We sell farm equipment online, straight to growers and small contractors, and they keep asking for a drone that spreads seed and fertiliser and can spray as well. I want us to make one: a folding agricultural drone that carries 25 kg, with room for at least 30 litres of seed. The liquid tank with its pumps is a separate project and will take the seed container's place, but everything else for spraying has to be on board. Plan for 10,000 a year. It's an upper-middle product: cost matters, but a machine that falls out of the sky costs us more.

It travels in a pickup, between the wheel arches, so folded it has to fit in 1.2 x 1.2 m and 0.8 m of height. In flight it may span 3 m each way. Two people lift it, so 38 kg at most with battery and no load. One person must fold and unfold it without tools, and it must know when an arm isn't properly locked. I want five minutes of hover fully loaded, 30 litres a minute of spreading over a strip at least 5 m wide, and a reading of how much seed is left. It should see obstacles ahead and behind, show the pilot the view, and work at dusk.

Fertiliser and spray get everywhere and people will hose it down, so it has to meet IPX6K. It goes out by carrier in one box, and I don't want it coming back because something shook loose or snapped. When a customer does break something in the field, he should be able to fit the spare himself with ordinary keys.

---

**What has to be lifted, and for how long**

I set the empty aircraft at 32 kg with its battery. With 25 kg of seed that is 57 kg, or 559 N. I want about twice that in thrust for gusts and for stopping a descent, so each of four rotors gets 280 N at its peak, and I size the arms for 300 N.

Hover time sets the rotor size. Four 1,270 mm propellers sweep 5.07 m². The ideal hover power is 559^1.5 / √(2 × 1.2 × 5.07) = 3.8 kW. If half the battery's power ends up as useful lift, I draw 7.6 kW, or 145 A at 52.2 V. A 15.5 Ah pack then lasts 15.5 / 145 × 60 = 6.4 minutes from full to flat. With 1,000 mm propellers the power rises by 27% and the pack is flat after five minutes, with no reserve.

Six rotors of about 1,040 mm would sweep the same area and could survive a dead motor. They also mean two more arms to fold, lock and wire. I stay with four, so a lost rotor is a lost aircraft; whether the buyer would rather pay for six is still to be asked. So the flight board watches each motor's current, and its heat by the winding's resistance, and lands at the first fault.

**Folding past each other**

The motors stand about 1,920 mm apart on the diagonal, which leaves some 85 mm between neighbouring blade tips. The arms are long for the body, 590 mm in front and 706 mm behind, so once folded they overlap along the hopper. At equal height they would collide. I put the front hinges at 458 mm above ground and the rear ones at 331 mm. The front arms swing back by 115° and the rear arms swing forward by 130° beneath them.

The blades must fold too. A rigid 1,270 mm propeller on each folded arm would make the package nearly 2 m long. With each blade on its own pivot, 40 mm from the rotor's axis, everything folds to about 1 m wide, 0.9 m long and 674 mm high.

The unequal hinge heights shape the frame. Two die-cast A380 cross frames carry the hinges and legs, and two extruded side beams, 22 x 56 mm with 2 mm walls, slope down between them. One large casting would carry wall over the whole length, where two beams are enough. The beams are hollow, so they also carry the wiring.

**The arm and its lock**

The rear arm is the worse one: 300 N at 706 mm is 212 N m at the root. The carbon tube is 40 mm across with 2 mm of wall. At the mouth of its root sleeve it sees 300 × 576 / 2,160 mm³ = 80 MPa, which is low for carbon. An aluminium tube of that section would weigh about 435 g against 270 g.

A screwed collar would lock the arm, but people leave collars half tightened, and a half-turned collar is hard to sense. I use a sprung hook that drops behind an 8 mm pin. Its 5° wedge takes up play and doesn't back out by itself. A magnet in the hook's nose faces a Hall switch in the fork, so the flight board reads the hook itself, not just the arm's position.

The hinge pin is sized to take all the bending: it lies 690 mm from the rotor, so it sees 207 N m, and over the 58 mm between the middles of the fork's ears that is 3.6 kN at each, or 3,600 × 13 / 98 mm³ = 480 MPa in the pin, where class 8.8 yields at 640. Hence a hardened 10 mm pin in bronze-PTFE bushes, and cast forks with milled ears. An even share would put 207 / (0.041 + 0.025) = 3.1 kN on the hook. The thinner catch pin bends more easily and should keep the hook's share below that, but how far has to be measured, so I size both for the full 3.1 kN. Half of it, 1,550 N, acts 19.6 mm from the middle of each ear. That gives 1,550 × 19.6 / 50.3 mm³ = 604 MPa in the hardened 8 mm pin, where 6 mm would see 1,430. The hook is 24 mm wide and sees about 110 MPa, under the casting's yield of some 160; at 16 mm it would see 200. But its 0.6 mm inner corner may double the 110, so that corner must be rounder before release. Folded, the tube snaps into a spring clip on a moulded cradle, which also holds it in the shipping box.

**Rotors**

Of the 145 A in hover, about 13 go to the spreader, lamps and boards, and each arm takes 33. That is about 1.6 kW at the shaft, and near 1,700 rpm it comes to 9 N m. The direct-drive motor is rated at 9 N m and peaks at 18, which doubles the thrust of hover. At 34 kg empty, hover takes 9 × 59 / 57 = 9.3 N m, so the motor needs a higher rating. A gearbox would allow a smaller motor but adds a wearing part to every arm. Two 6002 bearings sit in the cast base, the upper one on a wave spring.

The blades are moulded, because a year takes 80,000 of them before spares. In PA6-GF30 they may begin to flutter at 2,700 rpm by estimate, only 12% above top speed, and aircraft practice asks 15 to 20%. For 20% they must be (2,880 / 2,700)² = 1.14 times as stiff in twist. So I pay more for PA6-CF30, which is about twice as stiff along its fibres and should give that in twist. At 2,400 rpm a 212 g blade with its centre near 0.28 m pulls 0.212 × 251² × 0.28 = 3.7 kN. A cast clamp ties the tops of both pivot screws together so that they don't stand as cantilevers. Two screws free a pair of blades, which is the repair that customers will do most.

**Getting seed from hopper to disc**

The hopper is blow-moulded HDPE, since it is wider than both its openings and no core could be drawn out. A full load sits within 15 mm of the rotors' centre, so trim hardly changes as it empties. It stands on three load cells, which give the reading of what is left.

Seed could fall straight through a gate onto the disc, but then flow depends on the grain, and the disc's motor is in the way. I move the neck 135 mm forward and let an auger carry the seed back. It moves 68 cm³ a turn, so 540 rpm gives 37 L a minute when full. Its motor gives 1.3 N m and peaks at 2.5; what sticky fertiliser needs has to be measured.

The disc is 250 mm across. Throwing 0.6 kg/s at 1,500 rpm takes 0.6 × 0.125² × 157 = 1.5 N m, and its gear motor is rated at 2. A servo turns the gate through 18 and 60 teeth. The housing, hood and drive covers are glass-filled nylon, and the shaft is stainless.

The spreader hangs on two lugs of the neck. Pull the plug, undo a thumb screw, twist by 15° and lower it 29 mm; the disc has 33 mm to the ground.

For spraying, an atomizer hangs under each rear motor, fed by a valve on the rear frame. Each has a 160 W motor that gives 0.1 N m at 15,000 rpm; what the wet disc takes has to be measured. The tank's hose coupling and socket wait on the front brace.

**Wiring, assembly and repair**

Two 25 mm² leads run from the battery bay to a distribution board in the nose, which has a plug and a slow 100 A fuse for each arm. Without its own fuse, a short could set a harness alight. The fuse carries the motor's peak of 90 A, since a blown one stops a rotor. Each harness passes through a 26 mm way beside the hinge and lies in a loose coil inside the tube, which gives the 80 mm that folding draws out. The motor controller sits on the arm under a finned lid with an O-ring. Radars, cameras, lamps, antennas and small motors are bought.

Assembly starts with the frame, then battery bay and skids. The arms are built on the bench and pinned on. Nose, hopper and spreader follow, and the blades go on last. Metric screws have locking patches or locknuts, because this machine shakes in the air and in the carrier's van.

**Check against the brief**

- Payload 25 kg: met on thrust, 1,120 N against 559 N. Volume: about 35 L, met.
- Mass: 32 kg is my working figure. Adding up the pieces comes nearer 34 kg, to be settled on the scales; both are under 38.
- Span: 2.65 m, met. Folded: about 1 x 0.9 x 0.67 m, met; the 0.13 m left in height is room for raising the front rotors.
- Hover: 6.4 minutes to flat at 32 kg, or 6.1 at 34 kg, leaves about a minute of reserve; to be tested.
- Feed: 37 L a minute if the auger runs full. The 30 L asked for needs it 82% full, which is to be tested. Strip width: to be tested.
- Spraying: atomizers, valve, hoses and coupling are on board, met.
- Folding without tools, lock sensing: met. Seed reading: by three load cells, whose error in flight is to be measured. A radar faces ahead, with a pilot camera and two spotlights; their range is to be tested. The rear radar points 57° below level, so sight behind isn't shown; its hanger must turn it up.
- IPX6K: not met yet. The boards are dipped in varnish once their parts are on, with plugs and terminals masked. Water can reach those through the nose's seams and drains, so they need sealed covers, which the model lacks, and then a test.
- Carrier handling: to be drop-tested; the front radar's cover is the highest point, so the box has foam that fits round it. The 809 Wh battery makes it class 9 dangerous goods, so the carrier must agree to take it.
- Field repair: blades and spreader come off with ordinary keys. An arm does too, but its leads, and a rear arm's hose, must be undone first. Cost: not costed.

I know these weak spots:

- The speed at which the blades begin to flutter is an estimate, in carbon-filled nylon too, so the first blades must be whirled.
- The front blades have 47 mm over the nose, and a brisk pitch may flap them by 43. That leaves 4 mm, so safe flight is missed here. The front rotors must stand higher; by how much, and how the arms then fold, has to be worked out.
- The rear frame relies on the fork's four screws. If they loosen, I estimate 185 MPa, above the casting's yield, so safe flight is missed here too. It must be thickened behind the forks until it holds even then, which adds weight. By how much has to be worked out together with the windows there, through which a driver reaches the side beams' screws.
- The front arms must be folded first, because a rear hub clears an open front arm by about 1 mm. Raising the front rotors must widen that gap.
- The hook's share of the arm's bending is an estimate and has to be measured. If the hook breaks, the arm can fold in flight.
- Some seed stays on the hopper's shelves above the side beams. They slope by under 10° and must be steeper.
- With 33 mm under the disc, it needs level, clear ground to land on. Unless the buyer says that growers have it, the skids must be longer.

The model below doesn't have the higher front rotors, the thicker rear frame, the rounder hook corner, the higher-rated motors or the sealed covers yet. Each guards against a crash, so I won't release it without them all.

design.py (build123d, millimetres) builds the pieces and their assembly, and ends with product, the parts list, where each made piece names the folder of its shop programs. Its other words: bodies: what moves as one, the first standing still; joins: how the copies of a body hold; joints: a tree, each at 0 in the pose drawn; flexible: thin and springy; stops: copies that meet at the end of a range; couples: gears, screws, belts and cables; springs: their two ends; cables: drawn only; order: each copy with the way it comes from, and how far; show: about six seconds of the product at work; bends: pressed aside as the other moves; carries: the load of its use; yearly: how many are made in a year; spec: the ratings, loads, sizes and flows of such a product; drives: what moves each axis; tools: tool points with their payload; balances: it walks, flies, swims or balances. Part 1 of 5:

FILE: design.py
import math
from collections import defaultdict, namedtuple
from functools import cache

from build123d import *


DRAFT, FINE_DRAFT, SHUT_OFF = 1.0, 0.6, 3.0
WALL, CAST_WALL, ESC_WALL = 2.5, 3.0, 2.2
CORNER_R, RIB_R = 1.2, 0.6  # inside corners of mouldings: between walls, and at the roots of ribs
DIMPLE_D, DIMPLE_DEEP = 8, 0.7  # takes the stub of the sprue on the piece that seats there
PITCH = {3: 0.5, 4: 0.7, 5: 0.8, 6: 1.0, 8: 1.25}
CLEAR = {2.9: 3.3, 3: 3.4, 3.5: 4.0, 4: 4.5, 5: 5.5, 6: 6.6}
PILOT = {2.9: 2.3, 3.5: 2.8}

# Arms: root on the stop face, heading and climb when open and when folded, length to the motor
Arm = namedtuple("Arm", "root heading climb folded_heading folded_climb length cradle_y")
ARMS = {"front": Arm((168, -380, 458), -30, -5, 85, 3, 590, -226),
        "rear": Arm((168, 205, 331), 42.5, 6, -87, -4.5, 706, -20)}
TUBE_D, TUBE_WALL, TUBE_START, TUBE_PAST = 40, 2, 70, 38
FORK_PLATE, FORK_HALF, FORK_GAP, FORK_HIGH, FORK_REACH, EAR_FOOT, EAR_STOCK = 7, 47, 50, 66, 30, 1, 0.6
FORK_BOLTS = [(y, z) for y in (-30, 30) for z in (-19, 19)]
HINGE, HINGE_D, BUSH_D, BUSH_LONG, BUSH_FLANGE, KNUCKLE_D, HINGE_PLAY = (16, 33), 10, 12, 16, 1, 23, 0.3
KNUCKLE_HALF = (FORK_GAP - HINGE_PLAY) / 2 - BUSH_FLANGE
CATCH, CATCH_D, CATCH_LONG, LATCH_PIVOT, LATCH_PIN_D = (14, -34), 8, 60, (44, -34), 5
LATCH_BACK, LATCH_REST, LATCH_HALF, LATCH_TAIL, LATCH_OPEN, LATCH_WEDGE, LATCH_TAKE_UP = -49, -47.4, 12, 100, 13.8, 5, 2.5
SPRING_X, SPRING_SEAT, SPRING_D, SPRING_WIRE, SPRING_FREE = 64, -31, 6.6, 0.9, 24
SLEEVE_LONG, SLEEVE_D, SLEEVE_BORE, SLEEVE_BOLT_X, SLEEVE_PAD = 130, 47, 40.2, 105, 24.5
SENSOR_Y, MAGNET_Y, LATCH_NOSE, CLIP_FOOT, CLIP_T, CLIP_WIDE, CLIP_MOUTH = -42, -43.5, 2, 25, 1.4, 20, 36
CABLE_WAY, LEAD_HOLE, GLAND_HOLE, BEAM_LANE, COIL_R = 26, 13, 8, 7.7, 12  # ways for cables
MAIN_D, MAIN_HOLE, HARNESS_D, PHASE_D, PHASE_HOLE = 11, 17, 9, 5.5, 9.5  # leads, and holes that pass their lugs

# Frame
BEAM_X, BEAM_W, BEAM_H, BEAM_WALL, BEAM_PORT = 161, 22, 56, 2, 22
BEAM_FRONT_Y, BEAM_FRONT_Z, BEAM_SLOPE, BEAM_LONG = -322, 454, 13, 486
BAY = BEAM_X - BEAM_W / 2
MEMBER_Y, CRUSH_D, SADDLE_HIGH = -199, 8, 5
CRADLE_SCREWS = [(x, -23) for x in (-7, 7)]
FRAMES = {"front": (424, 500, -420, 187), "rear": (374, 297, 240, 196)}  # closed face, rim, end wall, half width
PAD_WALL, PAD_RIB, SEAT_WALL = 6, 9, 6.5
PAD_RIBS = {"front": (17.5, 25), "rear": (14, 14)}  # width at the root and slope of the flanks, which gives them draft on the leaning pad
ARM_WAYS = {"front": (-14, 18, -25.5, 36), "rear": (-15, 11.5, -24, 34)}  # y and z of the window for an arm's leads and for the driver to the side beam's screws
GROMMETS = {"Hinge grommet": (CABLE_WAY, FORK_PLATE, 24), "Beam grommet": (LEAD_HOLE, SEAT_WALL, 11), "Frame grommet": (LEAD_HOLE, CAST_WALL, 11), "Main grommet": (MAIN_HOLE, CAST_WALL, MAIN_D),
            "Signal grommet": (GLAND_HOLE, CAST_WALL, 4), "Cover grommet": (GLAND_HOLE, WALL, 6), "Member grommet": (CRUSH_D + 0.1, BEAM_WALL, 6),
            "Harness grommet": (LEAD_HOLE, ESC_WALL, HARNESS_D), "Phase grommet": (PHASE_HOLE, ESC_WALL, PHASE_D)}  # hole, wall, bore
STACK_Y, STACK_Z, STACK_STEP = -372, 436, 30
BOARD, BOARD_T = (170, 70), 1.6
ARM_FUSE, ARM_FUSES = (20, 8, 8), [(33, -13), (33, 9.5)]  # size, and places on the distribution board's right half, beside the arms' outlets
BOARD_HOLES = [(x, y) for x in (-80, 80) for y in (-30, 30)] + [(-39, 0), (39, 0)]
MAIN_X, MAIN_Y, MAIN_HIGH, SIGNAL_X, OUTLETS, BUS_INSET, FLOOR_HOLE = 11.5, 22, 16, 29, {"front": (60, -13), "rear": (60, 13)}, 10, (118, -402)
DRAIN_D, GUTTER_Y = 5, (-393, -379)  # gaps in the front frame's floor ribs lead water out from under the boards, to its lead holes and two drains
LEAD_WAYS = [(-MAIN_X, MAIN_HOLE), (MAIN_X, MAIN_HOLE), (SIGNAL_X, GLAND_HOLE)]  # x and hole of the battery's leads
PLUGS = [{"battery": (46, 28), "payload": (14, -28), "flight": (-22, -28)},
         {"feed": (-16, -28), "spreader": (41, -28), "right lamp": (72, -14), "left lamp": (-72, -14), "cell 2": (64, -27), "cell 1": (-64, -27),
          "right atomizer": (66, 14), "left atomizer": (-66, 14), "cell 3": (44, 27), "valve": (-44, 28)},
         {"feed": (-56, -28), "stereo bar": (-31, -27), "front radar": (-12, -27), "camera": (7, -27), "down pair": (27, -27), "radio": (45, -27), "video": (63, -27), "rear radar": (-50, 27),
          "front right lock": (72, 4), "front left lock": (-72, 4), "rear right lock": (72, 18), "rear left lock": (-72, 18)}]  # distribution, payload and flight board
CELLS, CELL_HIGH, CELL_SCREW = [(-95, MEMBER_Y), (95, MEMBER_Y), (0, 190)], 16, 20
CELL_LEAD_X, CELL_LEAD_Y, CELL_LEAD_Z = 54, 171, -7
CELL_THREAD, CHEEK_T, CHEEK_BOSS, CHEEK_PLAY, CHEEK_PIN_Z = 9, 4, 11, 0.4, 18
VALVE_Y, VALVE_SCREW, RADIO_Z, RADIO_SCREW = 196, 42, 465, 40

# Skids
SKID_D, SKID_WALL, SKID_BEND, SKID_X, SKID_LEAN = 20.637, 1.5, 45, 203, 6.8
LEGS = {"front": (-362, 424, -463, 257), "rear": (148, 297, 335, 165)}  # top y, top z, y at the ground, brace z
RAIL_Z, RAIL_Y = 57, (-355, -285, 115, 185)
SOCKET_TOP, SOCKET_END, SOCKET_D, SOCKET_BOLT, SOCKET_FLANGE, SOCKET_HALF = 16, 60, 30, 42, 5, 19
SOCKET_SCREWS = [(-21, -7), (-21, 7)]
BRACE_D, BRACE_WALL, BRACE_END = 12.7, 1.5, 9
TEE_HALF, TEE_BOLTS, TEE_HIGH, TEE_LUG = 22, (28, -14.6), 9, -19.5
LAMP_Z = 307

# Motor, about the point where its axis meets the tube's
MOTOR_CANT = 3
BASE_Z, BASE_D, TOWER_D, TOWER_TOP, BASE_FLAT = 30, 80, 40, 76, 2
MOTOR_BEARING = (15, 32, 9)  # sealed bearing 6002 with C3 clearance
RACE_D, BALL_TRACK = (20.4, 21), 19.4
STATOR_D, STATOR_Z, STATOR_HIGH = 100, 48, 28
RING_D, RING_BORE, RING_Z, RING_TOP = 110, 101, 47, 79
BELL_D, BELL_RIM_Z, BELL_TOP, HUB_TOP, SKIRT_Z = 138, 78, 85, 91, 69
RING_PRESS, HUB_PRESS, SHAFT_OVER = 0.09, 0.04, 0.002  # the bell is shrunk on the magnet ring; the hub under size; the shaft j5
BOND_PLAY, BOND_LONG, BOND_RAMP = 0.15, 5.5, 0.5  # the skirt's mouth takes hot-cured epoxy, which carries the torque when heat has eased the shrink fit
SEAT_UNDER, SEAT_OVER, PRELOAD_HIGH = 0.01, 0.01, 2  # the lower bearing is pressed in; the upper one slides, on a wave spring
MOUNT_BOLTS = [(x, y) for x in (-15, 15) for y in (-26, 26)]
SADDLE_X, CLAMP_GAP, CLAMP_LUG, PEG_X, SPIGOT_X, SPIGOT_D, SPIGOT_Z, SPIGOT_BOLT_Z, HOSE_X = 30, 2, 6, -24, -3, 18.3, (-18, -40), -32.5, 20
SADDLE_LAND, POST_END, STALK_PAD = 8, 0.4 - CLAMP_GAP, 13  # the clamp meets the posts before it can crush the tube
GUARD_ROWS = [(-41, 15, 38, 27), (-35, 15, 51, 39), (-22, 15, 62, 50), (0, 14, 68, 56), (22, 8, 64, 56), (45, 0, 55, 55)]  # z, centre, half length, half width
GUARD_NECK, GUARD_SILL, GUARD_SCREWS = -76, 23.5, [(62, 8), (-46, 37)]

# Propeller
PROP_D, PIVOT_R, PIVOT_D, ROOT_W, ROOT_T, WASHER_T, PIVOT_Z = 1270, 40, 10, 40, 15, 0.5, 98
EYE_D, EYE_PRESS, ROOT_LAND, ROOT_LONG, NECK_WIDE = 16, 0.06, 15, 48, 36  # the bush in a blade's root, the washers' land, and where the root has run out into the neck
ROOT_WEB, CORE_WIDE, CORE_R, CORE_PITCH, CORE_PAST, CORE_END = 3, 1.9, 14, 6, 31, 43  # grooves that core the root
CORES = [(k * CORE_PITCH, (11.5, 8.5, 6.5)[abs(k)]) for k in range(-2, 3)]  # y and start of the straight ones
STOP_Y, STOP_D, STOP_WEB = 26, 6.5, 3.6  # the folded blades' stop posts, and the web that backs each pair
PIVOT_LONG, PIVOT_THREAD, PIVOT_SUNK, WAVE_HIGH = 25, 13, 3, 1.5  # shoulder screw ISO 7379; wave washer DIN 137 as fitted
BLADE_Z = PIVOT_Z + WASHER_T + ROOT_T / 2
BRIDGE_Z, BRIDGE_T = PIVOT_Z + 2 * WASHER_T + ROOT_T, PIVOT_LONG - PIVOT_SUNK - 2 * WASHER_T - ROOT_T - WAVE_HIGH
BLADE_ROWS = [(28, 33, 5.5, 0, 0, 1), (55, 48, 5.7, 5, 0, 1), (90, 66, 6.2, 16, 1, 0.6), (135, 94, 6.3, 19, 3, 0.3), (190, 100, 6.2, 17, 5, 0.1), (260, 92, 6.1, 14, 7, 0), (340, 80, 6, 12, 9, 0),
              (420, 67, 6, 10, 11, 0), (490, 55, 5.8, 9, 13, 0), (550, 42, 4.8, 8, 15, 0), (PROP_D / 2 - PIVOT_R, 18, 3.2, 7, 16, 0)]  # from the pivot, chord, thickness, pitch angle, rise, fullness
BLADE_SHAPE = [(0, 0, 0), (0.02, 0.54, 0.54), (0.08, 0.89, 0.89), (0.2, 1, 1), (0.36, 0.92, 1), (0.55, 0.49, 1), (0.75, 0.24, 0.93), (0.9, 0.18, 0.7), (0.975, 0.14, 0.36), (1, 0, 0)]  # along the chord: the aerofoil's thickness, the neck's
PROP_HEADINGS = {("front", -1): 40, ("front", 1): 58, ("rear", -1): 125, ("rear", 1): 58}

# Motor controller: x along the tube, z away from it
ESC_FROM_MOTOR, ESC_LONG, ESC_WIDE, ESC_FLOOR, ESC_RIM, LENS_LONG = 160, 160, 66, 21, 43, 24
ESC_BOLTS = [(x, y) for x in (-44, 66) for y in (-25.5, 25.5)]
ESC_BOARD, ESC_BOARD_Z, ESC_BOARD_HOLES, ESC_PEG_D = (148, 58), 28, [(-58, 0), (54, 24.5)], 2.8
ESC_POST_Z, ESC_INLET_X, STRAP_LUG, PHASE_X, PHASE_Y, PHASE_Z = 34, -35, 5, 63, (-13.4, 0, 13.4), 35.6
ESC_RIBS = (-73, -59, -44, -26, -8, 10, 28, 47, 66)
SEAL_CORD, SEAL_REBATE = 1.5, 1.2  # O-ring under the heat sink

# Atomizer, in the motor's frame
STALK_ROWS = [(-26, -3, 12), (-40, -3, 12), (-55, -3.2, 12.2), (-72, -5, 14), (-92, -11.5, 19.5), (-116, -23.5, 24.5), (-138, -32, 25.3), (-160, -35.3, 24.5), (-183, -36, 22.5)]  # z, centre, radius
STALK_SCREWS = [(-6, -88), (-19, -124)]
SPRAY_X, SPRAY_Z = STALK_ROWS[-1][1], STALK_ROWS[-1][0]
FEED_D, FEED_HIGH, FEED_COLLAR, FEED_PEG_Z, FEED_PORT_Z = 50, 13, 36, 6, -7.5
SPRAY_DISC_D, SPRAY_DISC_Z, SPRAY_SHAFT, SPRAY_SHAFT_END = 62, -36, 6, -37.7

# Nose
SEAM_Z, NOSE_TOP, NOSE_FRONT, NOSE_BACK, KEEL_Z, FACE_LEAN = 500, 563, -505, -309, 403, 2
NOSE_RIM = [(92, NOSE_FRONT), (141, -488), (180, -452), (191, -335)]
BEAK_TIP, BEAK_CHIN, BEAK_BROW = (32, -556, 483), (44, -545, 420), (63, -529, 518)
RADAR_Y, RADAR_D, RADAR_BASE, RADAR_HIGH = -452, 84, 11, 100
RADAR_SPRUE = 18  # from the radar's axis to the sprues of its base and of the upper shell
ANTENNA, ANTENNA_Z, ANTENNA_D, ANTENNA_HIGH = (139, -338), 560, 28, 28  # the caps stand outside the front rotors' discs
SHELL_SCREWS = [(x, y) for x in (-100, 100) for y in (-428, -322)]
CHIN_SCREWS, CHIN_POSTS = [(-88, -478), (88, -478)], [(-45, -406), (45, -406)]
COVER_SCREWS, STEREO_Z, STEREO_SCREW = [(-59, -42), (59, -42)], 543, 35
GIMBAL_Y, GIMBAL_DROP, GIMBAL_SCREW, DOWN_PAIR_Y, DOWN_LENS = -484, 15, 18, -458, 50
TAIL_RADAR_D, TAIL_RADAR_LONG, TAIL_RADAR_X, TAIL_RADAR_DROP = 66, 106, -57, 52

# Battery bay
TUB_Y, TUB_HALF, TUB_Z, TUB_RIM, TUB_FOOT = -264, 52, 324, 442, 115
TUB_SCREWS = (-34, 38)
LEAD_COVER_SCREWS = [(s * x, y) for s in (1, -1) for x, y in ((83, -63), (110, -90))]
BATTERY, BATTERY_Y, BATTERY_Z = (250, 88, 178), -261, 358
POWER_Z, GUIDE_Z, GUIDE_RIB, GUIDE_PLAY = 334, (405, 520), 16.5, 0.3
BARB_Z, BARB_BITE, CATCH_ARM, CATCH_T, CATCH_WIDE = 500, 3, 45, 0.8, 18  # the battery's catches
TONGUE_X, CATCH_ROOT = BAY - GUIDE_RIB - GUIDE_PLAY, BARB_Z - BATTERY_Z + 0.1 - CATCH_ARM

# Hopper
HOPPER_HALF, LEDGE_HALF, HOPPER_Y, HOPPER_TOP, HOPPER_WALL, HOPPER_ROUND, HOPPER_BLEND, HOPPER_TAPER = 194, 118, (-213, 226), 613, 2.5, 9, 3, 4.5
NECK_Y, NECK_D, NECK_Z = -110, 142, 191
LUG_D, LUG_HIGH, LUG_Z, TWIST, LOCK_SCREW = 12, 4.5, 204, 15, (79, -22)  # twist lock
MOUTH, MOUTH_Y, MOUTH_TOP, MOUTH_ROUND = (236, 250), 15, 633, 40
LID_CATCH_X, LID_CATCH_Z, LID_CATCH_D, LID_BARB = 58, -9, 10, 0.8

# Spreader, about the disc's axis at the foot of the housing
SPREADER = (0, 25, 100)
INLET_Y, COLLAR_Z, AUGER_Z, AUGER_FRONT = NECK_Y - SPREADER[1], (90, 118), 48, -217
CHAMBER_D, CHAMBER_TOP, FLANGE_T, FLANGE_TAIL, HOOD_SCREW, DRIVE_SCREW = 84, 88, 3.5, 91, 56, 66
AUGER_TUBE, AUGER_D, AUGER_CORE, AUGER_LEAD, AUGER_START, AUGER_TURNS, FLIGHT = 63, 46, 15, 50, 7, 3, 3.6  # 68 cm3 a turn; a 5 mm granule passes all round it
AUGER_LONG, AUGER_SOCKET, AUGER_BUSH = 164, 18, (8, 10, 7)
GEAR_MOTORS = {"disc": (42, 80), "auger": (36, 70)}  # across, long
GATE_TEETH, PINION_TEETH, MODULE, GATE_TURN, GATE_T, GATE_ROOM, GATE_SPRUE, SEAT_T, SEAT_D = 60, 18, 1.5, 90, 4, 5, 24, 8, 101
PINION_Y = MODULE * (GATE_TEETH + PINION_TEETH) / 2
SERVO_SCREWS = [(x, PINION_Y + 23) for x in (-5, 5)]
DISC_BEARING, JOURNAL_D, DISC_SEAT_UNDER, SEAT_HUB_Z = (8, 16, 5), 8.005, 0.02, -26  # sealed stainless bearing 688 on a k5 journal
SHAFT_ENDS, SHAFT_FLATS, FLAT_DEPTH, GEARMOTOR_SCREW = (-45, 61), (-30, 45), 1, 14
SHAFT_COLLAR, SHAFT_COLLAR_D, COLLAR_LEAD, CENTRE_DEEP, SEAL_HIGH = (-GATE_ROOM, 0), 10, 0.5, 2.5, 4  # the collar is the land of a shaft seal 10 x 16 x 4
HOOD_D, HOOD_RIM_Z, DISC_D, DISC_Z = 262, -54, 250, -67
HOOD_SPRUE = 43  # from the axis, on the ring under the gate seat
DRIVE_D, DRIVE_CAP_D, DRIVE_STEP, DRIVE_LONG, DRIVE_LID_D, DRIVE_LID_SCREW = 112, 84, 42, 78, 70, 30
GLAND_R, GLAND_TURNS = 46.8, {"supply": 35, "disc": -35, "gate": -55}


# ---------------------------------------------------------------- frames of reference

def heading(turn, climb):
    a, b = math.radians(turn), math.radians(climb)
    return Vector(math.cos(a) * math.cos(b), math.sin(a) * math.cos(b), math.sin(b))


def tan(degrees):
    return math.tan(math.radians(degrees))


def sided(v, side):
    v = Vector(v)
    return Vector(side * v.X, v.Y, v.Z)


def point(at, x=0, y=0, z=0):
    return (at * Pos(x, y, z)).position


def way(at, x=0, y=0, z=0):
    return (point(at, x, y, z) - at.position).normalized()


def frame(origin, z, x=None):
    return Plane(origin, x_dir=x, z_dir=z).location


HERE, FLIP = Location(), Rot(180, 0, 0)
ALONG_X = Plane.YZ.location  # sketch in y, z
ALONG_Y = Plane.ZX.location  # sketch in z, x


def arm_frame(end, side=1):
    """x along the open arm, z up the hinge pin."""
    arm = ARMS[end]
    out = heading(arm.heading, arm.climb)
    pin = out.cross(heading(arm.folded_heading, arm.folded_climb))
    return frame(sided(arm.root, side), sided(pin * math.copysign(1, pin.Z), side), sided(out, side))


def fold_sense(end, side):
    return side if end == "front" else -side


def spin_sense(end, side):
    """Each rotor turns so that its drag yaws the aircraft the same way as its tilted thrust."""
    return -fold_sense(end, side)


def root_frame(end, side=1):
    """The arm's frame, turned over where needed so that the hinge lies toward +y."""
    return arm_frame(end, side) * (HERE if fold_sense(end, side) > 0 else FLIP)


def lock_frame(end, side=1):
    """The lock sensor looks out of the fork at the latch's nose, and sees its magnet only with the hook behind the pin."""
    return root_frame(end, side) * Pos(0, SENSOR_Y) * ALONG_X


def fold_angle(end):
    arm = ARMS[end]
    return heading(arm.heading, arm.climb).get_angle(heading(arm.folded_heading, arm.folded_climb))


def beam_frame(side=1):
    """y along the side beam from its front end."""
    return Pos(side * BEAM_X, BEAM_FRONT_Y, BEAM_FRONT_Z) * Rot(-BEAM_SLOPE, 0, 0)


def beam_z(y):
    return BEAM_FRONT_Z - (y - BEAM_FRONT_Y) * tan(BEAM_SLOPE)


def port_spot(y, level=-1):
    """y and z of a side beam's lower or upper screw port; screws from the side end in it, clear of the cables."""
    return y, beam_z(y) + level * BEAM_PORT / math.cos(math.radians(BEAM_SLOPE))


def skid_point(y, z, side=1):
    return Vector(side * (SKID_X - z * tan(SKID_LEAN)), y, z)


def leg_point(end, z, side=1):
    top_y, top_z, ground_y, _ = LEGS[end]
    return skid_point(top_y + (ground_y - top_y) * (top_z - z) / (top_z - SKID_D / 2), z, side)


def leg_up(end, side=1):
    return (leg_point(end, 1, side) - leg_point(end, 0, side)).normalized()


def leg_rake(end):
    return leg_up(end).get_angle(Vector(0, 0, 1))


def flange_frame(end, side=1):
    """On the frame's underside at the top of a leg, x the way that the leg leans."""
    up = leg_up(end, side)
    return frame(leg_point(end, LEGS[end][1], side), (0, 0, 1), (-up.X, -up.Y, 0))


TUBE_IN_MOTOR = Rot(0, -MOTOR_CANT, 0) * ALONG_X
NOSE = Pos(0, RADAR_Y, SEAM_Z)
FACE = Pos(0, NOSE_FRONT, SEAM_Z) * Rot(90 + FACE_LEAN, 0, 0)
BROW = Pos(0, NOSE_FRONT, SEAM_Z) * Rot(90 - FACE_LEAN, 0, 0) * Pos(0, STEREO_Z - SEAM_Z, 0)
LEAD_COVER = Pos(0, TUB_Y - TUB_HALF, TUB_RIM) * Rot(90 + FINE_DRAFT, 0, 0)
DRIVE = Pos(0, AUGER_FRONT, AUGER_Z) * Rot(90, 0, 0)
AUGER = DRIVE * Pos(0, 0, -5) * FLIP
LEDGES = [foot + CELL_HIGH + SADDLE_HIGH for foot in (beam_z(MEMBER_Y) + BEAM_H / 2, FRAMES["rear"][0])]
SEATS = [Pos(x, y, LEDGES[y > 0] - SADDLE_HIGH) * Rot(0, 0, turn) for (x, y), turn in zip(CELLS, (180, 0, 90))]  # on the load cells, x toward the hopper's nearest wall
SEAT_REACH = [LEDGE_HALF - CELLS[1][0]] * 2 + [HOPPER_Y[1] - CELLS[2][1]]
SEAT_PINS = [seat * Pos(reach, 0, SADDLE_HIGH + CHEEK_PIN_Z) * ALONG_X for seat, reach in zip(SEATS, SEAT_REACH)]

# ---------------------------------------------------------------- sketches and features

ADD, CUT, COMMON, APART = Mode.ADD, Mode.SUBTRACT, Mode.INTERSECT, Mode.PRIVATE
Bore = namedtuple("Bore", "at along d depth thread reamed flat")


def outline(points, r=0):
    area = sum(a[0] * b[1] - a[1] * b[0] for a, b in zip(points, points[1:] + points[:1]))
    face = Face(Wire.make_polygon([(x, y, 0) for x, y in (points if area > 0 else points[::-1])]))
    return face.fillet_2d(r, face.vertices()) if r else face


def rect(x0, x1, y0, y1, r=0):
    return outline([(x0, y0), (x1, y0), (x1, y1), (x0, y1)], r)


def panel(long, wide, r=0, x=0, y=0):
    return rect(x - long / 2, x + long / 2, y - wide / 2, y + wide / 2, r)


def disc(d, x=0, y=0):
    return Face(Wire.make_circle(d / 2, Plane((x, y, 0))))


def dee(d, flat):
    """A shaft's section with a flat at x = flat."""
    y = math.sqrt(d * d / 4 - flat * flat)
    return Face(Wire([Edge.make_three_point_arc((flat, y), (-d / 2, 0), (flat, -y)), Edge.make_line((flat, -y), (flat, y))]))


def sector(r0, r1, angle):
    p = lambda r, a: heading(a * angle / 2, 0) * r
    return Face(Wire([Edge.make_line(p(r0, -1), p(r1, -1)), Edge.make_three_point_arc(p(r1, -1), p(r1, 0), p(r1, 1)),
                      Edge.make_line(p(r1, 1), p(r0, 1)), Edge.make_three_point_arc(p(r0, 1), p(r0, 0), p(r0, -1))]))


def gear(teeth, backlash=0.15):
    """Involute teeth of 20 degrees, one of them on +x."""
    r = MODULE * teeth / 2
    base, root, tip = r * math.cos(math.radians(20)), r - 1.25 * MODULE, r + MODULE
    unrolled = lambda q: math.tan(a := math.acos(min(base / q, 1))) - a
    half = lambda q: math.degrees((math.pi * MODULE / 2 - backlash) / (2 * r) + unrolled(r) - unrolled(q))
    flank = lambda k, s: [heading(360 * k / teeth + s * half(q), 0) * q for q in (root, r, tip)]
    edges = []
    for k in range(teeth):
        rise, fall = flank(k, -1), flank(k, 1)[::-1]
        edges += [Edge.make_three_point_arc(*rise), Edge.make_line(rise[2], fall[0]), Edge.make_three_point_arc(*fall), Edge.make_line(fall[2], flank(k + 1, -1)[0])]
    return Face(Wire(edges))


def around(count, start=0):
    return [Rot(0, 0, start + 360 * k / count) for k in range(count)]


def spots(points):
    return [Pos(*p) for p in points]


def feature(solid, at, mode):
    """Adds or cuts a solid at one place, or at each of a pattern."""
    copies = [place * solid for place in (at if isinstance(at, list) else [at])]
    if mode != APART:
        add(copies, mode=mode)
    return copies[0]


def pad(sketch, z0, z1, draft=0, at=HERE, mode=ADD):
    """Extrudes a sketch from z0 to z1; with draft it narrows toward z1."""
    solid = extrude(sketch, abs(z1 - z0), dir=(0, 0, 1), taper=draft, mode=APART).solid()
    return feature(Pos(0, 0, z0) * (solid if z1 > z0 else solid.mirror(Plane.XY)), at, mode)


def pocket(sketch, z0, z1, draft=0, at=HERE):
    pad(sketch, z0, z1, draft, at, CUT)


def both_ways(sketch, half, draft=DRAFT, at=HERE):
    for sign in (1, -1):
        pad(sketch, 0, sign * half, draft, at)


def turned(profile, at=HERE, mode=ADD, r=0):
    """Revolves (radius, z) points about z; r rounds the corners that lie off the axis."""
    face = outline(profile)
    if r:
        face = face.fillet_2d(r, [v for v in face.vertices() if v.X > 0])
    return feature(revolve(Plane.XZ * face, Axis.Z, mode=APART).solid(), at, mode)


def bored(d, z0, z1, lead=0.5, at=HERE):
    """A through bore with a lead-in at both mouths."""
    r = d / 2
    turned([(0, z0), (r + lead, z0), (r, z0 + lead), (r, z1 - lead), (r + lead, z1), (0, z1)], at, CUT)


def faceted(facets, wall=0, r=0):
    """The body inside (point, outward normal) facets and their mirror images in x, less a wall; r rounds its edges."""
    solid = Solid.make_box(2000, 2000, 2000, Plane((-1000, -1000, -1000)))
    for spot, normal in facets:
        for side in (1, -1) if Vector(normal).X else (1,):
            out = sided(normal, side).normalized()
            solid = solid.split(Plane(sided(spot, side) - out * wall, z_dir=out), Keep.BOTTOM)
    return solid.fillet(r, solid.edges()) if r else solid


def through(a, b, c):
    """The facet through three corners, anticlockwise as seen from outside."""
    return a, (Vector(b) - Vector(a)).cross(Vector(c) - Vector(a))


def trim(origin, normal):
    """Takes off all that lies beyond a plane."""
    split(bisect_by=Plane(origin, z_dir=normal), keep=Keep.BOTTOM)


def round_corners(r, z=None):
    """Fillets the piece's sharp inside corners: all of them, or those that lie at the height z."""
    beside = defaultdict(list)
    for face in faces():
        for edge in face.edges():
            beside[edge].append((face.normal_at(edge @ 0.5), edge % 0.5))
    inside = [edge for edge, ((normal, along), *others) in beside.items() if any(normal.cross(other).dot(along) < -0.3 for other, _ in others)]
    fillet([edge for edge in inside if z is None or all(abs((edge @ u).Z - z) < 0.01 for u in (0, 0.5))], r)


def dimple(at):
    pocket(disc(DIMPLE_D), 0, -DIMPLE_DEEP, 45, at)


def bore(at, d, depth, thread=0, reamed=False, flat=False):
    """A machined hole that enters at a place and runs down its z."""
    return Bore(at.position, way(at, z=-1), d, depth, thread, reamed, flat)


def drilled(bores):
    for b in bores:
        core = (round(b.d - PITCH[b.d], 1) if b.thread else b.d) / 2
        mouth = [(b.d / 2, 0.5), (b.d / 2, -b.thread), (core, -b.thread)] if b.thread else [(core + 0.9, 0.5), (core, -0.4)] if b.reamed else [(core, 0.5)]
        turned([(0, 0.5), *mouth, (core, -b.depth), (0, -b.depth - (0 if b.flat else 0.6 * core))], frame(b.at, -b.along), CUT)


def about(part, origin):
    """A piece that was laid out in the product's frame, about its own origin."""
    with BuildPart() as p:
        add(origin.inverse() * part)
    return p.part


def other_hand(part):
    with BuildPart() as p:
        add(mirror(part, Plane.XZ, mode=APART))
    return p.part


# ---------------------------------------------------------------- frame

def frame_origin(end):
    return Pos(0, ARMS[end].root[1], FRAMES[end][1])


def pad_frame(end, side=1):
    """On the face of a cross frame that takes a hinge fork: x across, y up, z along the arm."""
    return arm_frame(end, side) * Pos(-FORK_PLATE, 0, 0) * ALONG_X


def beam_seat(end, side=1):
    """Where a side beam butts on a cross frame, z into the beam."""
    return beam_frame(side) * (Rot(-90, 0, 0) if end == "front" else Pos(0, BEAM_LONG, 0) * Rot(90, 0, 0))


def frame_body(end, share=0):
    """A cross frame's outer body, running past its rim; with share 1 its room."""
    closed, rim, wall_y, half = FRAMES[end]
    up, hinge, seat = math.copysign(1, rim - closed), pad_frame(end), beam_seat(end)
    return faceted([((0, 0, closed), (0, 0, -up)), ((0, 0, rim + 12 * up), (0, 0, up)), ((0, wall_y, rim), (0, -up, -up * tan(2))), ((half, 0, rim), (1, 0, -up * tan(2))),
                    (point(hinge, z=share * (CAST_WALL - PAD_WALL)), way(hinge, z=1)), (seat.position, way(seat, z=1))], share * CAST_WALL)


RADIO = Pos(0, FRAMES["front"][2], SEAM_Z) * Rot(92, 0, 0) * Pos(0, RADIO_Z - SEAM_Z, 0)


def frame_bores(end):
    closed, rim = FRAMES[end][:2]
    bores = []
    for side in (1, -1):
        bores += [bore(pad_frame(end, side) * at, 6, 13, 11) for at in spots(FORK_BOLTS)]
        bores += [bore(lock_frame(end, side) * Pos(0, 0, -FORK_PLATE), 6.5, 13)]
        bores += [bore(beam_seat(end, side) * Pos(0, v, 0), d, SEAT_WALL + 1) for v, d in ((-BEAM_PORT, CLEAR[6]), (-BEAM_LANE, LEAD_HOLE), (BEAM_LANE, LEAD_HOLE), (BEAM_PORT, CLEAR[6]))]
        bores += [bore(flange_frame(end, side) * at * FLIP, 5, 13, 11) for at in spots(SOCKET_SCREWS)]
    if end == "front":
        bores += [bore(Pos(x, STACK_Y + y, STACK_Z), 3, 9, 7.5) for x, y in BOARD_HOLES]
        bores += [bore(Pos(x, y, rim), 3, 9, 7.5) for x, y in SHELL_SCREWS]
        bores += [bore(Pos(x, y, closed) * FLIP, 3, 12, 10.5) for x, y in CHIN_POSTS]
        bores += [bore(RADIO * Pos(x, 0, 0), CLEAR[3], 4) for x in (-RADIO_SCREW, RADIO_SCREW)]
    else:
        bores += [bore(Pos(side * x, y, closed), 4, 12, 10) for side in (1, -1) for x, y in ((CELL_SCREW, CELLS[2][1]), (VALVE_SCREW, VALVE_Y))]
    return bores


def arm_way(end, side, out=21):
    """The window behind a hinge fork, cast by a slide along x; the wall is closed all round it."""
    window, at = rect(*ARM_WAYS[end], 8), Pos(pad_frame(end, side).position) * ALONG_X
    return pad(window, side * 20, -side * 24, FINE_DRAFT, at, APART).fuse(pad(window, side * 20, side * out, 0, at, APART))


def cross_frame(end, machined):
    closed, rim, _, half = FRAMES[end]
    up, y = math.copysign(1, rim - closed), ARMS[end].root[1]
    floor, (rib, slope) = closed + up, PAD_RIBS[end]
    with BuildPart() as p:
        for side in (1, -1):  # ribs behind the fork's bolts
            for u in (-30, 30):
                pad(panel(rib, 110, x=u), -1, -PAD_RIB, slope, pad_frame(end, side))
            if end == "front":  # the beam's lower screw passes the rib's corner
                pocket(panel(12.8, 30, x=side * BEAM_X, y=-345), closed + 40, closed, DRAFT)
            pad(panel(130, 140, x=-side * 15), -1, -SEAT_WALL, 60, beam_seat(end, side))  # seat of the side beam, tied to the fork's pad by a thick flank or a web
            if end == "front":
                pad(panel(18, 60, x=side * half, y=-330), floor, rim + 1, 2)
            else:
                foot, head = point(beam_seat(end, side), side * 13), point(pad_frame(end, side), -side * 29, 0, -4)
                along = Vector((head - foot).X, (head - foot).Y)
                pad(rect(-12, along.length, -3.4, 3.4), 0, closed - rim, FINE_DRAFT, frame((foot.X, foot.Y, floor), (0, 0, up), along))
        pad(panel(400, 3, y=y + (-6 if up > 0 else 16)), floor, closed + 9 * up, 2)
        pad(panel(3, 200, y=y), floor, closed + 9 * up, 2, spots([(x, 0) for x in (-105, -62, 62, 105)]))
        if end == "front":
            pocket(panel(2 * FLOOR_HOLE[0] - 12, DRAIN_D), closed + 10, closed, 3, [Pos(0, v) for v in GUTTER_Y])
            pad(disc(11), rim - 64, rim, 1.5, spots(SHELL_SCREWS[1::2]))
        add(frame_body(end, 0.5), mode=COMMON)
        add(frame_body(end) - frame_body(end, 1))
        trim((0, 0, rim), (0, 0, up))
        add([arm_way(end, side) for side in SIDES], mode=CUT)
        if end == "front":
            legs = [point(flange_frame(end, side), *s) for side in (1, -1) for s in SOCKET_SCREWS]
            pad(disc(10.5), floor, closed + 8.5, 2, [Pos(v.X, v.Y) for v in legs])
            pad(disc(7.5), floor, STACK_Z, 2, [Pos(u, STACK_Y + v) for u, v in BOARD_HOLES])
            pad(disc(7.5), floor, closed + 8, 2, spots(CHIN_POSTS))
            pad(rect(-7, 7, -6, 10, 3), rim, rim - 6, 2, spots(SHELL_SCREWS[::2]))
            for x, d in LEAD_WAYS:
                pocket(disc(d + 0.2, x, STACK_Y + MAIN_Y), closed + 4, closed - 1, 2)
            pocket(disc(LEAD_HOLE + 0.2), closed + 4, closed - 1, 2, [Pos(side * FLOOR_HOLE[0], FLOOR_HOLE[1]) for side in (1, -1)])
            pocket(disc(DRAIN_D), closed + 4, closed - 1, 3, [Pos(side * FLOOR_HOLE[0], GUTTER_Y[1]) for side in (1, -1)])
        else:
            pocket(disc(LEAD_HOLE + 0.2, 0, CELL_LEAD_Y), closed - 4, closed + 1, 2)
            for side in (1, -1):
                pad(rect(side * 134, side * 192, 115, 144, 5), rim, rim + 7, 2)
                pad(disc(9), floor, closed - 8, 2, [Pos(side * CELL_SCREW, CELLS[2][1]), Pos(side * VALVE_SCREW, VALVE_Y)])
        if machined:
            drilled(frame_bores(end))
    return about(p.part, frame_origin(end))


@cache
def make_front_frame(machined=True):
    return cross_frame("front", machined)


@cache
def make_rear_frame(machined=True):
    return cross_frame("rear", machined)


def beam_section():
    """A hollow extrusion with a screw port at the top and at the bottom."""
    w, h = BEAM_W / 2 - BEAM_WALL, BEAM_H / 2 - BEAM_WALL
    upper = [(w, h), (5, h), (5, BEAM_PORT - 2.5), (2.5, BEAM_PORT - 5)]
    upper += [(-u, v) for u, v in upper[::-1]]
    voids = [outline(upper + [(-u, -v) for u, v in upper], 1), disc(5, y=BEAM_PORT), disc(5, y=-BEAM_PORT)]
    return Face(panel(BEAM_W, BEAM_H, 2).outer_wire(), [v.outer_wire() for v in voids])


def port_bores(long):
    return [bore(Pos(0, y, z) * Rot(turn, 0, 0), 6, 22, 20) for y, turn in ((0, 90), (long, -90)) for z in (-BEAM_PORT, BEAM_PORT)]


TRAY_SPOTS, GUIDE_SPOTS = [port_spot(TUB_Y + y) for y in TUB_SCREWS], [port_spot(BATTERY_Y, level) for level in (-1, 1)]


def side_beam_bores():
    """Tapped from both faces, so that one beam serves either side."""
    across = lambda y, z, face=1: beam_frame().inverse() * frame((BEAM_X + face * BEAM_W / 2, y, z), (face, 0, 0))
    cradles = [(arm.cradle_y + u, beam_z(arm.cradle_y) + v) for arm in ARMS.values() for u, v in CRADLE_SCREWS]
    return (port_bores(BEAM_LONG) + [bore(across(y, z, face), 4, BEAM_W / 2 + 3, 12) for face in (1, -1) for y, z in cradles + TRAY_SPOTS + GUIDE_SPOTS]
            + [bore(across(MEMBER_Y, beam_z(MEMBER_Y) + z), CRUSH_D + 0.1, BEAM_W + 1) for z in (-BEAM_PORT, CELL_LEAD_Z, BEAM_PORT)])


@cache
def make_side_beam():
    with BuildPart() as p:
        pad(beam_section(), 0, BEAM_LONG, at=Rot(-90, 0, 0))
        drilled(side_beam_bores())
    return p.part


def member_bores():
    top = lambda x: Pos(0, BAY + x, BEAM_H / 2)
    return port_bores(2 * BAY) + [bore(top(x + u), 4, 15, 13) for x, _ in CELLS[:2] for u in (-CELL_SCREW, CELL_SCREW)] + [bore(top(x), CLEAR[5], 15) for x in (-CELL_LEAD_X, CELL_LEAD_X)]


@cache
def make_cross_member():
    with BuildPart() as p:
        pad(beam_section(), 0, 2 * BAY, at=Rot(-90, 0, 0))
        drilled(member_bores())
    return p.part


def cradle_frame(end, side=1):
    """On the beam's outer face: y up, z outward."""
    y = ARMS[end].cradle_y
    return frame((side * (BEAM_X + BEAM_W / 2), y, beam_z(y)), (side, 0, 0), (0, side, 0))


def folded_tube(end, x=0):
    """Where the folded arm's axis passes, in its cradle's frame."""
    folded = cradle_frame(end).inverse() * root_frame(end) * Pos(*HINGE) * Rot(0, 0, fold_angle(end)) * Pos(-HINGE[0], -HINGE[1])
    along = way(folded, x=1)
    return folded.position + along * ((x - folded.position.X) / along.X)


def clip_foot(end, side=1):
    """Turned about its screw to follow the folded arm."""
    a, b = (folded_tube(end, s * CLIP_WIDE / 2) for s in (-1, 1))
    return frame((0, (a.Y + b.Y) / 2, min(a.Z, b.Z) - CLIP_FOOT), (0, 0, 1), (CLIP_WIDE, side * (b.Y - a.Y), 0))


def arm_cradle(end):
    """The folded arm comes to rest in its hollow end, where a spring clip keeps it."""
    seat, floor = min((folded_tube(end, x) for x in (-14, 14)), key=lambda v: v.Z), clip_foot(end).position.Z
    low, high = min(seat.Y - 27, -30), max(seat.Y + 27, 8)
    toe = max(low + 4, high - 4, key=lambda y: abs(y - seat.Y))  # the ribs run from the tower to the foot's far end
    with BuildPart() as p:
        pad(rect(-18, 18, low, high, 5), 0, 3, DRAFT)
        pad(panel(30, 50, 5, y=seat.Y), 3, seat.Z - 9, FINE_DRAFT)
        pad(rect(-1.3, 1.3, *sorted((seat.Y, toe))), 3, 22, FINE_DRAFT, spots([(-13.7, 0), (13.7, 0)]))
        pocket(panel(24.4, 44.4, 2.5, y=seat.Y), seat.Z - 9, floor, FINE_DRAFT)
        pocket(panel(25, 45, 2.5, y=seat.Y), 0, floor - WALL, FINE_DRAFT)
        pad(disc(6), -1, -10, DRAFT, clip_foot(end))
        for z in (3, floor - WALL, floor):
            round_corners(CORNER_R, z)
        pocket(disc(PILOT[2.9]), 0, -10, at=clip_foot(end))
        pocket(disc(TUBE_D + 1, seat.Y, seat.Z + 0.45), -30, 30, at=ALONG_X)
        pocket(disc(CLEAR[4]), 0, 3, at=spots(CRADLE_SCREWS))
    return p.part


@cache
def make_front_cradle():
    return arm_cradle("front")


@cache
def make_rear_cradle():
    return arm_cradle("rear")


SEAT_PARTING = SADDLE_HIGH - 3


def cheek_core(reach):
    return pad(disc(3.9, y=SADDLE_HIGH + CHEEK_PIN_Z), reach + CHEEK_BOSS + 2, reach + CHEEK_PLAY, DRAFT, ALONG_X, APART)


def hopper_seat(reach, half, plate, ribs, root=0):
    """Screwed to a load cell. The hopper stands on its plate and against its cheek, and a thumb screw through the cheek pins it down"""
    cheek = reach + CHEEK_PLAY
    with BuildPart() as p:
        pad(plate, SEAT_PARTING, SADDLE_HIGH, 25)
        for rib in ribs:
            pad(rib, SEAT_PARTING, -6, DRAFT)
        if root:
            round_corners(root)
        pad(disc(14), SEAT_PARTING + 1, 0, 3)
        pad(panel(21, 2.6), SEAT_PARTING + 1, 0.5, 3, around(4)[:2])
        pad(rect(cheek - 0.1, cheek + CHEEK_T + 2, -half, half), SEAT_PARTING, SADDLE_HIGH + CHEEK_PIN_Z + 8, FINE_DRAFT)
        trim((cheek + CHEEK_T, 0, 0), (1, 0, 0))
        pad(disc(11, y=SADDLE_HIGH + CHEEK_PIN_Z), cheek + 1, cheek + CHEEK_BOSS, DRAFT, ALONG_X)
        add(cheek_core(reach), mode=CUT)
        pocket(disc(8.4), SADDLE_HIGH, WALL, 3)
        pocket(disc(CLEAR[4]), 0, WALL)
    return p.part


def seat_bores(reach):
    return [bore(Pos(reach + CHEEK_PLAY + CHEEK_BOSS, 0, SADDLE_HIGH + CHEEK_PIN_Z) * ALONG_X, 5, CHEEK_BOSS + 5, CHEEK_BOSS + 2.5)]


@cache
def make_hopper_seat(machined=True):
    with BuildPart() as p:
        add(hopper_seat(SEAT_REACH[0], 10.4, rect(-24, 36, -12, 12, 4), [rect(-20, 36, y - 1.3, y + 1.3, 1) for y in (-10.7, 10.7)]))
        if machined:
            drilled(seat_bores(SEAT_REACH[0]))
    return p.part


@cache
def make_hopper_saddle(machined=True):
    half = [(-18, 66), (18, 66), (18, 22), (54, 22)]
    ribs = [panel(2.6, 120, x=x) for x in (-10.8, 10.8)] + [rect(10.8, 48, y - 1.3, y + 1.3) for y in (-18, -6, 6, 18)]
    with BuildPart() as p:
        add(hopper_seat(SEAT_REACH[2], 20, outline(half + [(x, -y) for x, y in half[::-1]], 5), ribs, RIB_R))
        if machined:
            drilled(seat_bores(SEAT_REACH[2]))
    return p.part


def tub_body(wall=0):
    high, lean = TUB_RIM - TUB_Z, -tan(FINE_DRAFT)
    return faceted([((0, 0, 0), (0, 0, -1)), ((0, 0, high + 12), (0, 0, 1)), ((BAY, 0, high), (1, 0, lean)), ((TUB_FOOT, 0, 0), (1, 0, -0.65)),
                    ((0, TUB_HALF, high), (0, 1, lean)), ((0, -TUB_HALF, high), (0, -1, lean))], wall, 6 - wall)


def guide_notches():
    return pad(panel(3 * BAY, 54, y=BATTERY_Y - TUB_Y), TUB_RIM - TUB_Z, GUIDE_Z[0] - TUB_Z - 2, SHUT_OFF, mode=APART)


def tub_bores():
    front = lambda x, z: Pos(x, -TUB_HALF, z) * Rot(90, 0, 0)
    return ([bore(frame((side * BAY, y - TUB_Y, z - TUB_Z), (side, 0, 0)), CLEAR[4], 4) for side in (1, -1) for y, z in TRAY_SPOTS]
            + [bore(front(x, POWER_Z + MAIN_HIGH - TUB_Z), d, 5) for x, d in LEAD_WAYS]
            + [bore(Pos(0, -TUB_Y, -TUB_Z) * LEAD_COVER * at, CLEAR[4], 4) for at in spots(LEAD_COVER_SCREWS)])


@cache
def make_battery_tray(machined=True):
    with BuildPart() as p:
        pad(panel(2.4, 2 * TUB_HALF), 0, BATTERY_Z - TUB_Z, FINE_DRAFT, spots([(-102, 0), (102, 0)]))  # the battery stands on these ribs
        add(tub_body(1), mode=COMMON)
        add(tub_body() - tub_body(WALL))
        trim((0, 0, TUB_RIM - TUB_Z), (0, 0, 1))
        pad(disc(7), 1, POWER_Z - TUB_Z, DRAFT, spots(BOARD_HOLES))
        round_corners(RIB_R)
        pocket(disc(PILOT[2.9]), POWER_Z - TUB_Z, 1.5, at=spots(BOARD_HOLES))
        pocket(disc(5), 0, WALL + 0.5, 2, spots([(x, 22) for x in (-107, -58, 58, 107)]))  # drains
        add(guide_notches(), mode=CUT)
        if machined:
            drilled(tub_bores())
    return p.part


def lead_hump(wall=0):
    return faceted([((0, 0, -8), (0, 0, -1)), ((0, 0, 44), (0, 0, 1)), ((37, 0, 44), (1, 0, 0.8)), ((0, -106, 0), (0, -1, 0.1)), ((0, -86, 44), (0, -1, 1)), ((0, 20, 0), (0, 1, 0))], wall, 4 - wall)


@cache
def make_lead_cover():
    """Shields the battery's leads between the tray and the front frame; y up from the tray's rim, z forward."""
    top = FRAMES["front"][0] - 2 - TUB_RIM
    with BuildPart() as p:
        pad(outline([(-108, -110), (108, -110), (121, -88), (80, top + 8), (-80, top + 8), (-121, -88)], 5), 0, WALL, DRAFT)
        add(lead_hump())
        add(lead_hump(WALL), mode=CUT)
        trim((0, 0, 0), (0, 0, -1))
        trim((0, top, 0), heading(90, DRAFT))
        round_corners(CORNER_R, WALL)
        pocket(rect(-2.5, 2.5, -82, -50, 2), 44, 44 - WALL, 3)  # vent
        pocket(disc(CLEAR[4]), 0, WALL, at=spots(LEAD_COVER_SCREWS))
    return p.part

@cache
def make_battery_guide():
    """y up from its lower end, z toward the battery."""
    high = GUIDE_Z[1] - GUIDE_Z[0]
    with BuildPart() as p:
        pad(rect(-23, 23, 0, high, 4), 0, 3, DRAFT)
        for s in (1, -1):  # rails, flared at the top
            pad(outline([(s * 15.3, 2), (s * 18.3, 2), (s * 18.3, high - 12), (s * 21.5, high - 3), (s * 18.5, high - 3), (s * 15.3, high - 12)], 1), 3, 24, FINE_DRAFT)
        pad(rect(-16, 16, 0, 2.5), 3, GUIDE_RIB, FINE_DRAFT, spots([(0, y) for y in (4, 36)]))
        pad(rect(-16, 16, 0, 3.2), 3, GUIDE_RIB, FINE_DRAFT, Pos(0, BARB_Z - GUIDE_Z[0]))  # the battery's catch hooks under this rib
        round_corners(RIB_R)
        pocket(disc(CLEAR[4]), 0, 3, at=[Pos(0, z - GUIDE_Z[0]) for _, z in GUIDE_SPOTS])
    return p.part


# ---------------------------------------------------------------- skids

def skid_frame(side=1):
    """x toward the tail, y up the plane of the loop."""
    return frame(skid_point(0, 0, side), (1, 0, side * tan(SKID_LEAN)), (0, 1, 0))


def skid_corners():
    top = lambda end: leg_point(end, LEGS[end][1]) - leg_up(end) * SOCKET_TOP
    low = SKID_D / 2
    corners = [top("front"), leg_point("front", low), *[skid_point(y, z) for y, z in zip(RAIL_Y, (low, RAIL_Z, RAIL_Z, low))], leg_point("rear", low), top("rear")]
    return [Vector(c.Y, c.Z / math.cos(math.radians(SKID_LEAN))) for c in corners]


def socket_frame(end, side=1):
    return flange_frame(end, side) * Rot(0, -leg_rake(end), 0)


def socket_bolt():
    return Pos(0, 0, -SOCKET_BOLT) * ALONG_Y


def skid_bores(side):
    """For the sockets' bolts and the clamps' pegs."""
    places = [lamp_frame(side), *(at for end in LEGS for at in (socket_frame(end, side) * socket_bolt(), brace_tee(end, side)))]
    return [bore(skid_frame(side).inverse() * at * Pos(0, 0, SKID_D / 2), CLEAR[4], SKID_D + 1) for at in places]


def skid(side):
    with BuildPart() as p:
        with BuildLine() as path:
            FilletPolyline(*skid_corners(), radius=SKID_BEND)
        start, toward = skid_corners()[:2]
        with BuildSketch(Plane(start, z_dir=toward - start)):
            Circle(SKID_D / 2)
            Circle(SKID_D / 2 - SKID_WALL, mode=CUT)
        sweep(path=path.wire())
        drilled(skid_bores(side))
    return p.part


@cache
def make_right_skid():
    return skid(1)


@cache
def make_left_skid():
    return skid(-1)


def socket_bores(end):
    return [bore(socket_bolt() * Pos(0, 0, SOCKET_D / 2), CLEAR[4], SOCKET_D + 1)] + [bore(Rot(0, leg_rake(end), 0) * at, CLEAR[5], SOCKET_FLANGE + 1) for at in spots(SOCKET_SCREWS)]


def leg_socket(end, machined):
    """z up the leg; the flange lies aslant, on the frame."""
    flange = Rot(0, leg_rake(end), 0)
    back = -29 * math.cos(math.radians(leg_rake(end))) - 2
    with BuildPart() as p:
        pad(outline([(back, -17), (-4, -25), (18, -11), (18, 11), (-4, 25), (back, 17)], 7), 22, -22, 1.5)
        for s in (1, -1):
            trim((0, s * SOCKET_HALF, 0), way(flange, 0, s, -tan(2)))
        trim(point(flange, z=-SOCKET_FLANGE), way(flange, z=-1))
        pad(disc(SOCKET_D), 12, -SOCKET_END, FINE_DRAFT)
        for turn, reach in ((90, SOCKET_HALF), (180, 22), (270, SOCKET_HALF)):  # gussets
            feature(pad(rect(12, 26, -1.7, 1.7), 16, -36, FINE_DRAFT, mode=APART) & turned([(0, 16), (reach - 0.6, 16), (reach - 0.6, -6), (13.5, -35), (0, -35)], mode=APART), Rot(0, 0, turn), ADD)
        trim((0, 0, 0), way(flange, z=1))
        r, deep = SKID_D / 2 + 0.05, SOCKET_END - SOCKET_TOP
        mouth = r + deep * tan(FINE_DRAFT)
        turned([(0, 14), (10, 14), (9, -SOCKET_TOP), (r, -SOCKET_TOP), (mouth, 0.6 - SOCKET_END), (mouth + 0.6, -SOCKET_END), (0, -SOCKET_END)], mode=CUT)
        if machined:
            drilled(socket_bores(end))
    return p.part


@cache
def make_front_socket(machined=True):
    return leg_socket("front", machined)


@cache
def make_rear_socket(machined=True):
    return leg_socket("rear", machined)


def tee_outline():
    half = [(7, TEE_LUG), (TEE_HALF, -12.6), (TEE_HALF, 13), (13, 40)]
    return outline(half + [(-x, y) for x, y in half[::-1]], 3)


def tee_channel():
    return pad(outline([(-19, 12.6), (19, 12.6), (9.5, 42), (9.5, 70), (-9.5, 70), (-9.5, 42)], 1), 0, BRACE_D / 2, SHUT_OFF, mode=APART)


@cache
def make_leg_clamp():
    """Half of a gusset clamp: x along the leg, y toward the brace or lamp that a pair of them grips."""
    with BuildPart() as p:
        pad(panel(60, 100), 0, TEE_HIGH)
        pad(disc(SKID_D + 5.6), -30, 30, at=ALONG_X)
        pad(tee_outline(), 0.2, 16, 2, mode=COMMON)
        pocket(disc(SKID_D), -30, 30, at=ALONG_X)
        pad(disc(CLEAR[4] - 0.1), SKID_D / 2 + 0.5, SKID_D / 2 - 2, 2)  # locates the clamp on the leg
        add(tee_channel(), mode=CUT)
        pocket(rect(5, 30, -30, -10.5, 1), 16, 3, 2, [HERE, Pos(-35, 0)])
        pocket(disc(CLEAR[4] + 0.1), TEE_HIGH, 0, FINE_DRAFT, [Pos(0, y) for y in TEE_BOLTS])
    return p.part


def tee_frame(end, side, z, toward):
    up = leg_up(end, side)
    return frame(leg_point(end, z, side), up.cross(Vector(toward)), up)


def lamp_frame(side):
    return tee_frame("front", side, LAMP_Z, (0, -1, 0))


def brace_tee(end, side=1):
    return tee_frame(end, side, LEGS[end][3], (-side, 0, 0))


def brace_frame(end):
    """At the middle of a brace, z along its bolts; and how far out these lie."""
    tee = brace_tee(end)
    bolt = point(tee, y=TEE_BOLTS[0])
    return frame((0, bolt.Y, bolt.Z), way(tee, z=1), (1, 0, 0)), bolt.X


def brace_bores(end):
    out = brace_frame(end)[1]
    return [bore(Pos(x, 0, BRACE_D / 2), CLEAR[4], BRACE_D + 1) for x in (-out, out, *[TAIL_RADAR_X + 11] * (end == "rear"))]


def brace(end):
    half = brace_frame(end)[1] + BRACE_END
    with BuildPart() as p:
        pad(disc(BRACE_D), -half, half, at=ALONG_X)
        pocket(disc(BRACE_D - 2 * BRACE_WALL), -half, half, at=ALONG_X)
        drilled(brace_bores(end))
    return p.part


@cache
def make_front_brace():
    return brace("front")


@cache
def make_rear_brace():
    return brace("rear")


# ---------------------------------------------------------------- arm hinge and latch

def fork_bores():
    return [bore(Pos(*xy, high / 2), d, high + 2, reamed=True) for xy, d, high in ((HINGE, HINGE_D, FORK_HIGH), (CATCH, CATCH_D - 0.02, CATCH_LONG + 1))]


@cache
def make_hinge_fork(machined=True):
    """x = 0 is the stop face. The ears are thicker at the hinge, and milled there on both sides."""
    back = -FORK_PLATE
    with BuildPart() as p:
        pad(panel(100, FORK_GAP + 2), back, 0, at=ALONG_X)
        for s in (1, -1):
            for start, high in ((-50, CATCH_LONG), (HINGE[1] - 14, FORK_HIGH)):
                pad(rect(start, 50, s * (FORK_GAP / 2 - EAR_STOCK), s * (high / 2 + EAR_STOCK)), back, FORK_REACH, FINE_DRAFT, ALONG_X)
        plan = outline([(back, -FORK_HALF), (FORK_REACH - 5, 2 - FORK_HALF), (FORK_REACH, FORK_HALF), (back, FORK_HALF + 1)])
        pad(plan.fillet_2d(9, plan.vertices().sort_by(Axis.X)[2:]), -40, 40, mode=COMMON)
        pocket(disc(CABLE_WAY + 0.4), 0, back, 2, ALONG_X)
        pocket(disc(6.6, SENSOR_Y), 0, back, 2, ALONG_X)
        pocket(disc(CLEAR[6] + 0.4), back, 0, 2, [ALONG_X * at for at in spots(FORK_BOLTS)])
        if machined:
            pocket(panel(100, FORK_GAP), 0, FORK_REACH, at=ALONG_X)
            pocket(panel(100, 4), EAR_FOOT, FORK_REACH, at=[ALONG_X * Pos(0, s * (FORK_HIGH / 2 + 2)) for s in (1, -1)])
            drilled(fork_bores())
    return p.part


def sleeve_bores():
    return [bore(Pos(*HINGE, KNUCKLE_HALF), BUSH_D, FORK_GAP, reamed=True), bore(Pos(*LATCH_PIVOT, 3), LATCH_PIN_D + 0.1, 8),
            bore(Pos(SLEEVE_BOLT_X, 0, SLEEVE_PAD), CLEAR[5], 2 * SLEEVE_PAD + 1)]


@cache
def make_root_sleeve(machined=True):
    r, seat = SLEEVE_D / 2, SLEEVE_BORE / 2
    with BuildPart() as p:
        turned([(0, 0), (21, 0), (21, TUBE_START - 14), (r, TUBE_START - 3), (r, SLEEVE_LONG - 3), (r - 1, SLEEVE_LONG), (0, SLEEVE_LONG)], ALONG_X)
        both_ways(rect(-4, 6, -22, 22, 1.5), FORK_GAP / 2 - 0.2)  # stop collar, a close fit between the ears
        both_ways(disc(KNUCKLE_D, *HINGE), KNUCKLE_HALF)
        both_ways(outline([(3, 10), (10, 33), (20, 40), (70, 20), (70, 10)]), 2.5, 2)
        both_ways(rect(HINGE[0] - 6, HINGE[0] + 1, 0, HINGE[1]), 22.5)
        both_ways(outline([(19, 27.5), (23, 32.5), (62, 6), (58, 1)]), 22.5)
        both_ways(outline([(19, -10), (20, LATCH_REST), (35, LATCH_REST), (51, -40), (57, SPRING_SEAT), (72, SPRING_SEAT), (76, -10)], 3), 3)  # latch lug; its toe keeps the free lever in line with the catch pin
        pad(disc(4.4), 20, 3 - SPRING_SEAT, at=Pos(SPRING_X, 0, 0) * Rot(90, 0, 0))
        both_ways(disc(13, SLEEVE_BOLT_X), SLEEVE_PAD)
        trim((0, 0, 0), (-1, 0, 0))
        socket = [(seat, TUBE_START), (seat, SLEEVE_LONG - 0.5), (seat + 0.5, SLEEVE_LONG)] if machined else [(seat - 1.2, TUBE_START + 0.4), (seat - 0.3, SLEEVE_LONG)]
        turned([(0, 0), (16.5, 0), (15.5, TUBE_START - 14), (17, TUBE_START - 3), (17.2, socket[0][1]), *socket, (0, SLEEVE_LONG)], ALONG_X, CUT)
        if machined:
            drilled(sleeve_bores())
        else:
            for s in (1, -1):
                pocket(disc(11, *HINGE), s * FORK_GAP / 2, 0, 1.5)
    return p.part


def latch_bores():
    return [bore(Pos(*LATCH_PIVOT, LATCH_HALF), LATCH_PIN_D - 0.02, 2 * LATCH_HALF + 2, reamed=True), bore(Pos(LATCH_NOSE, MAGNET_Y) * ALONG_X * FLIP, 4.1, 2, flat=True)]
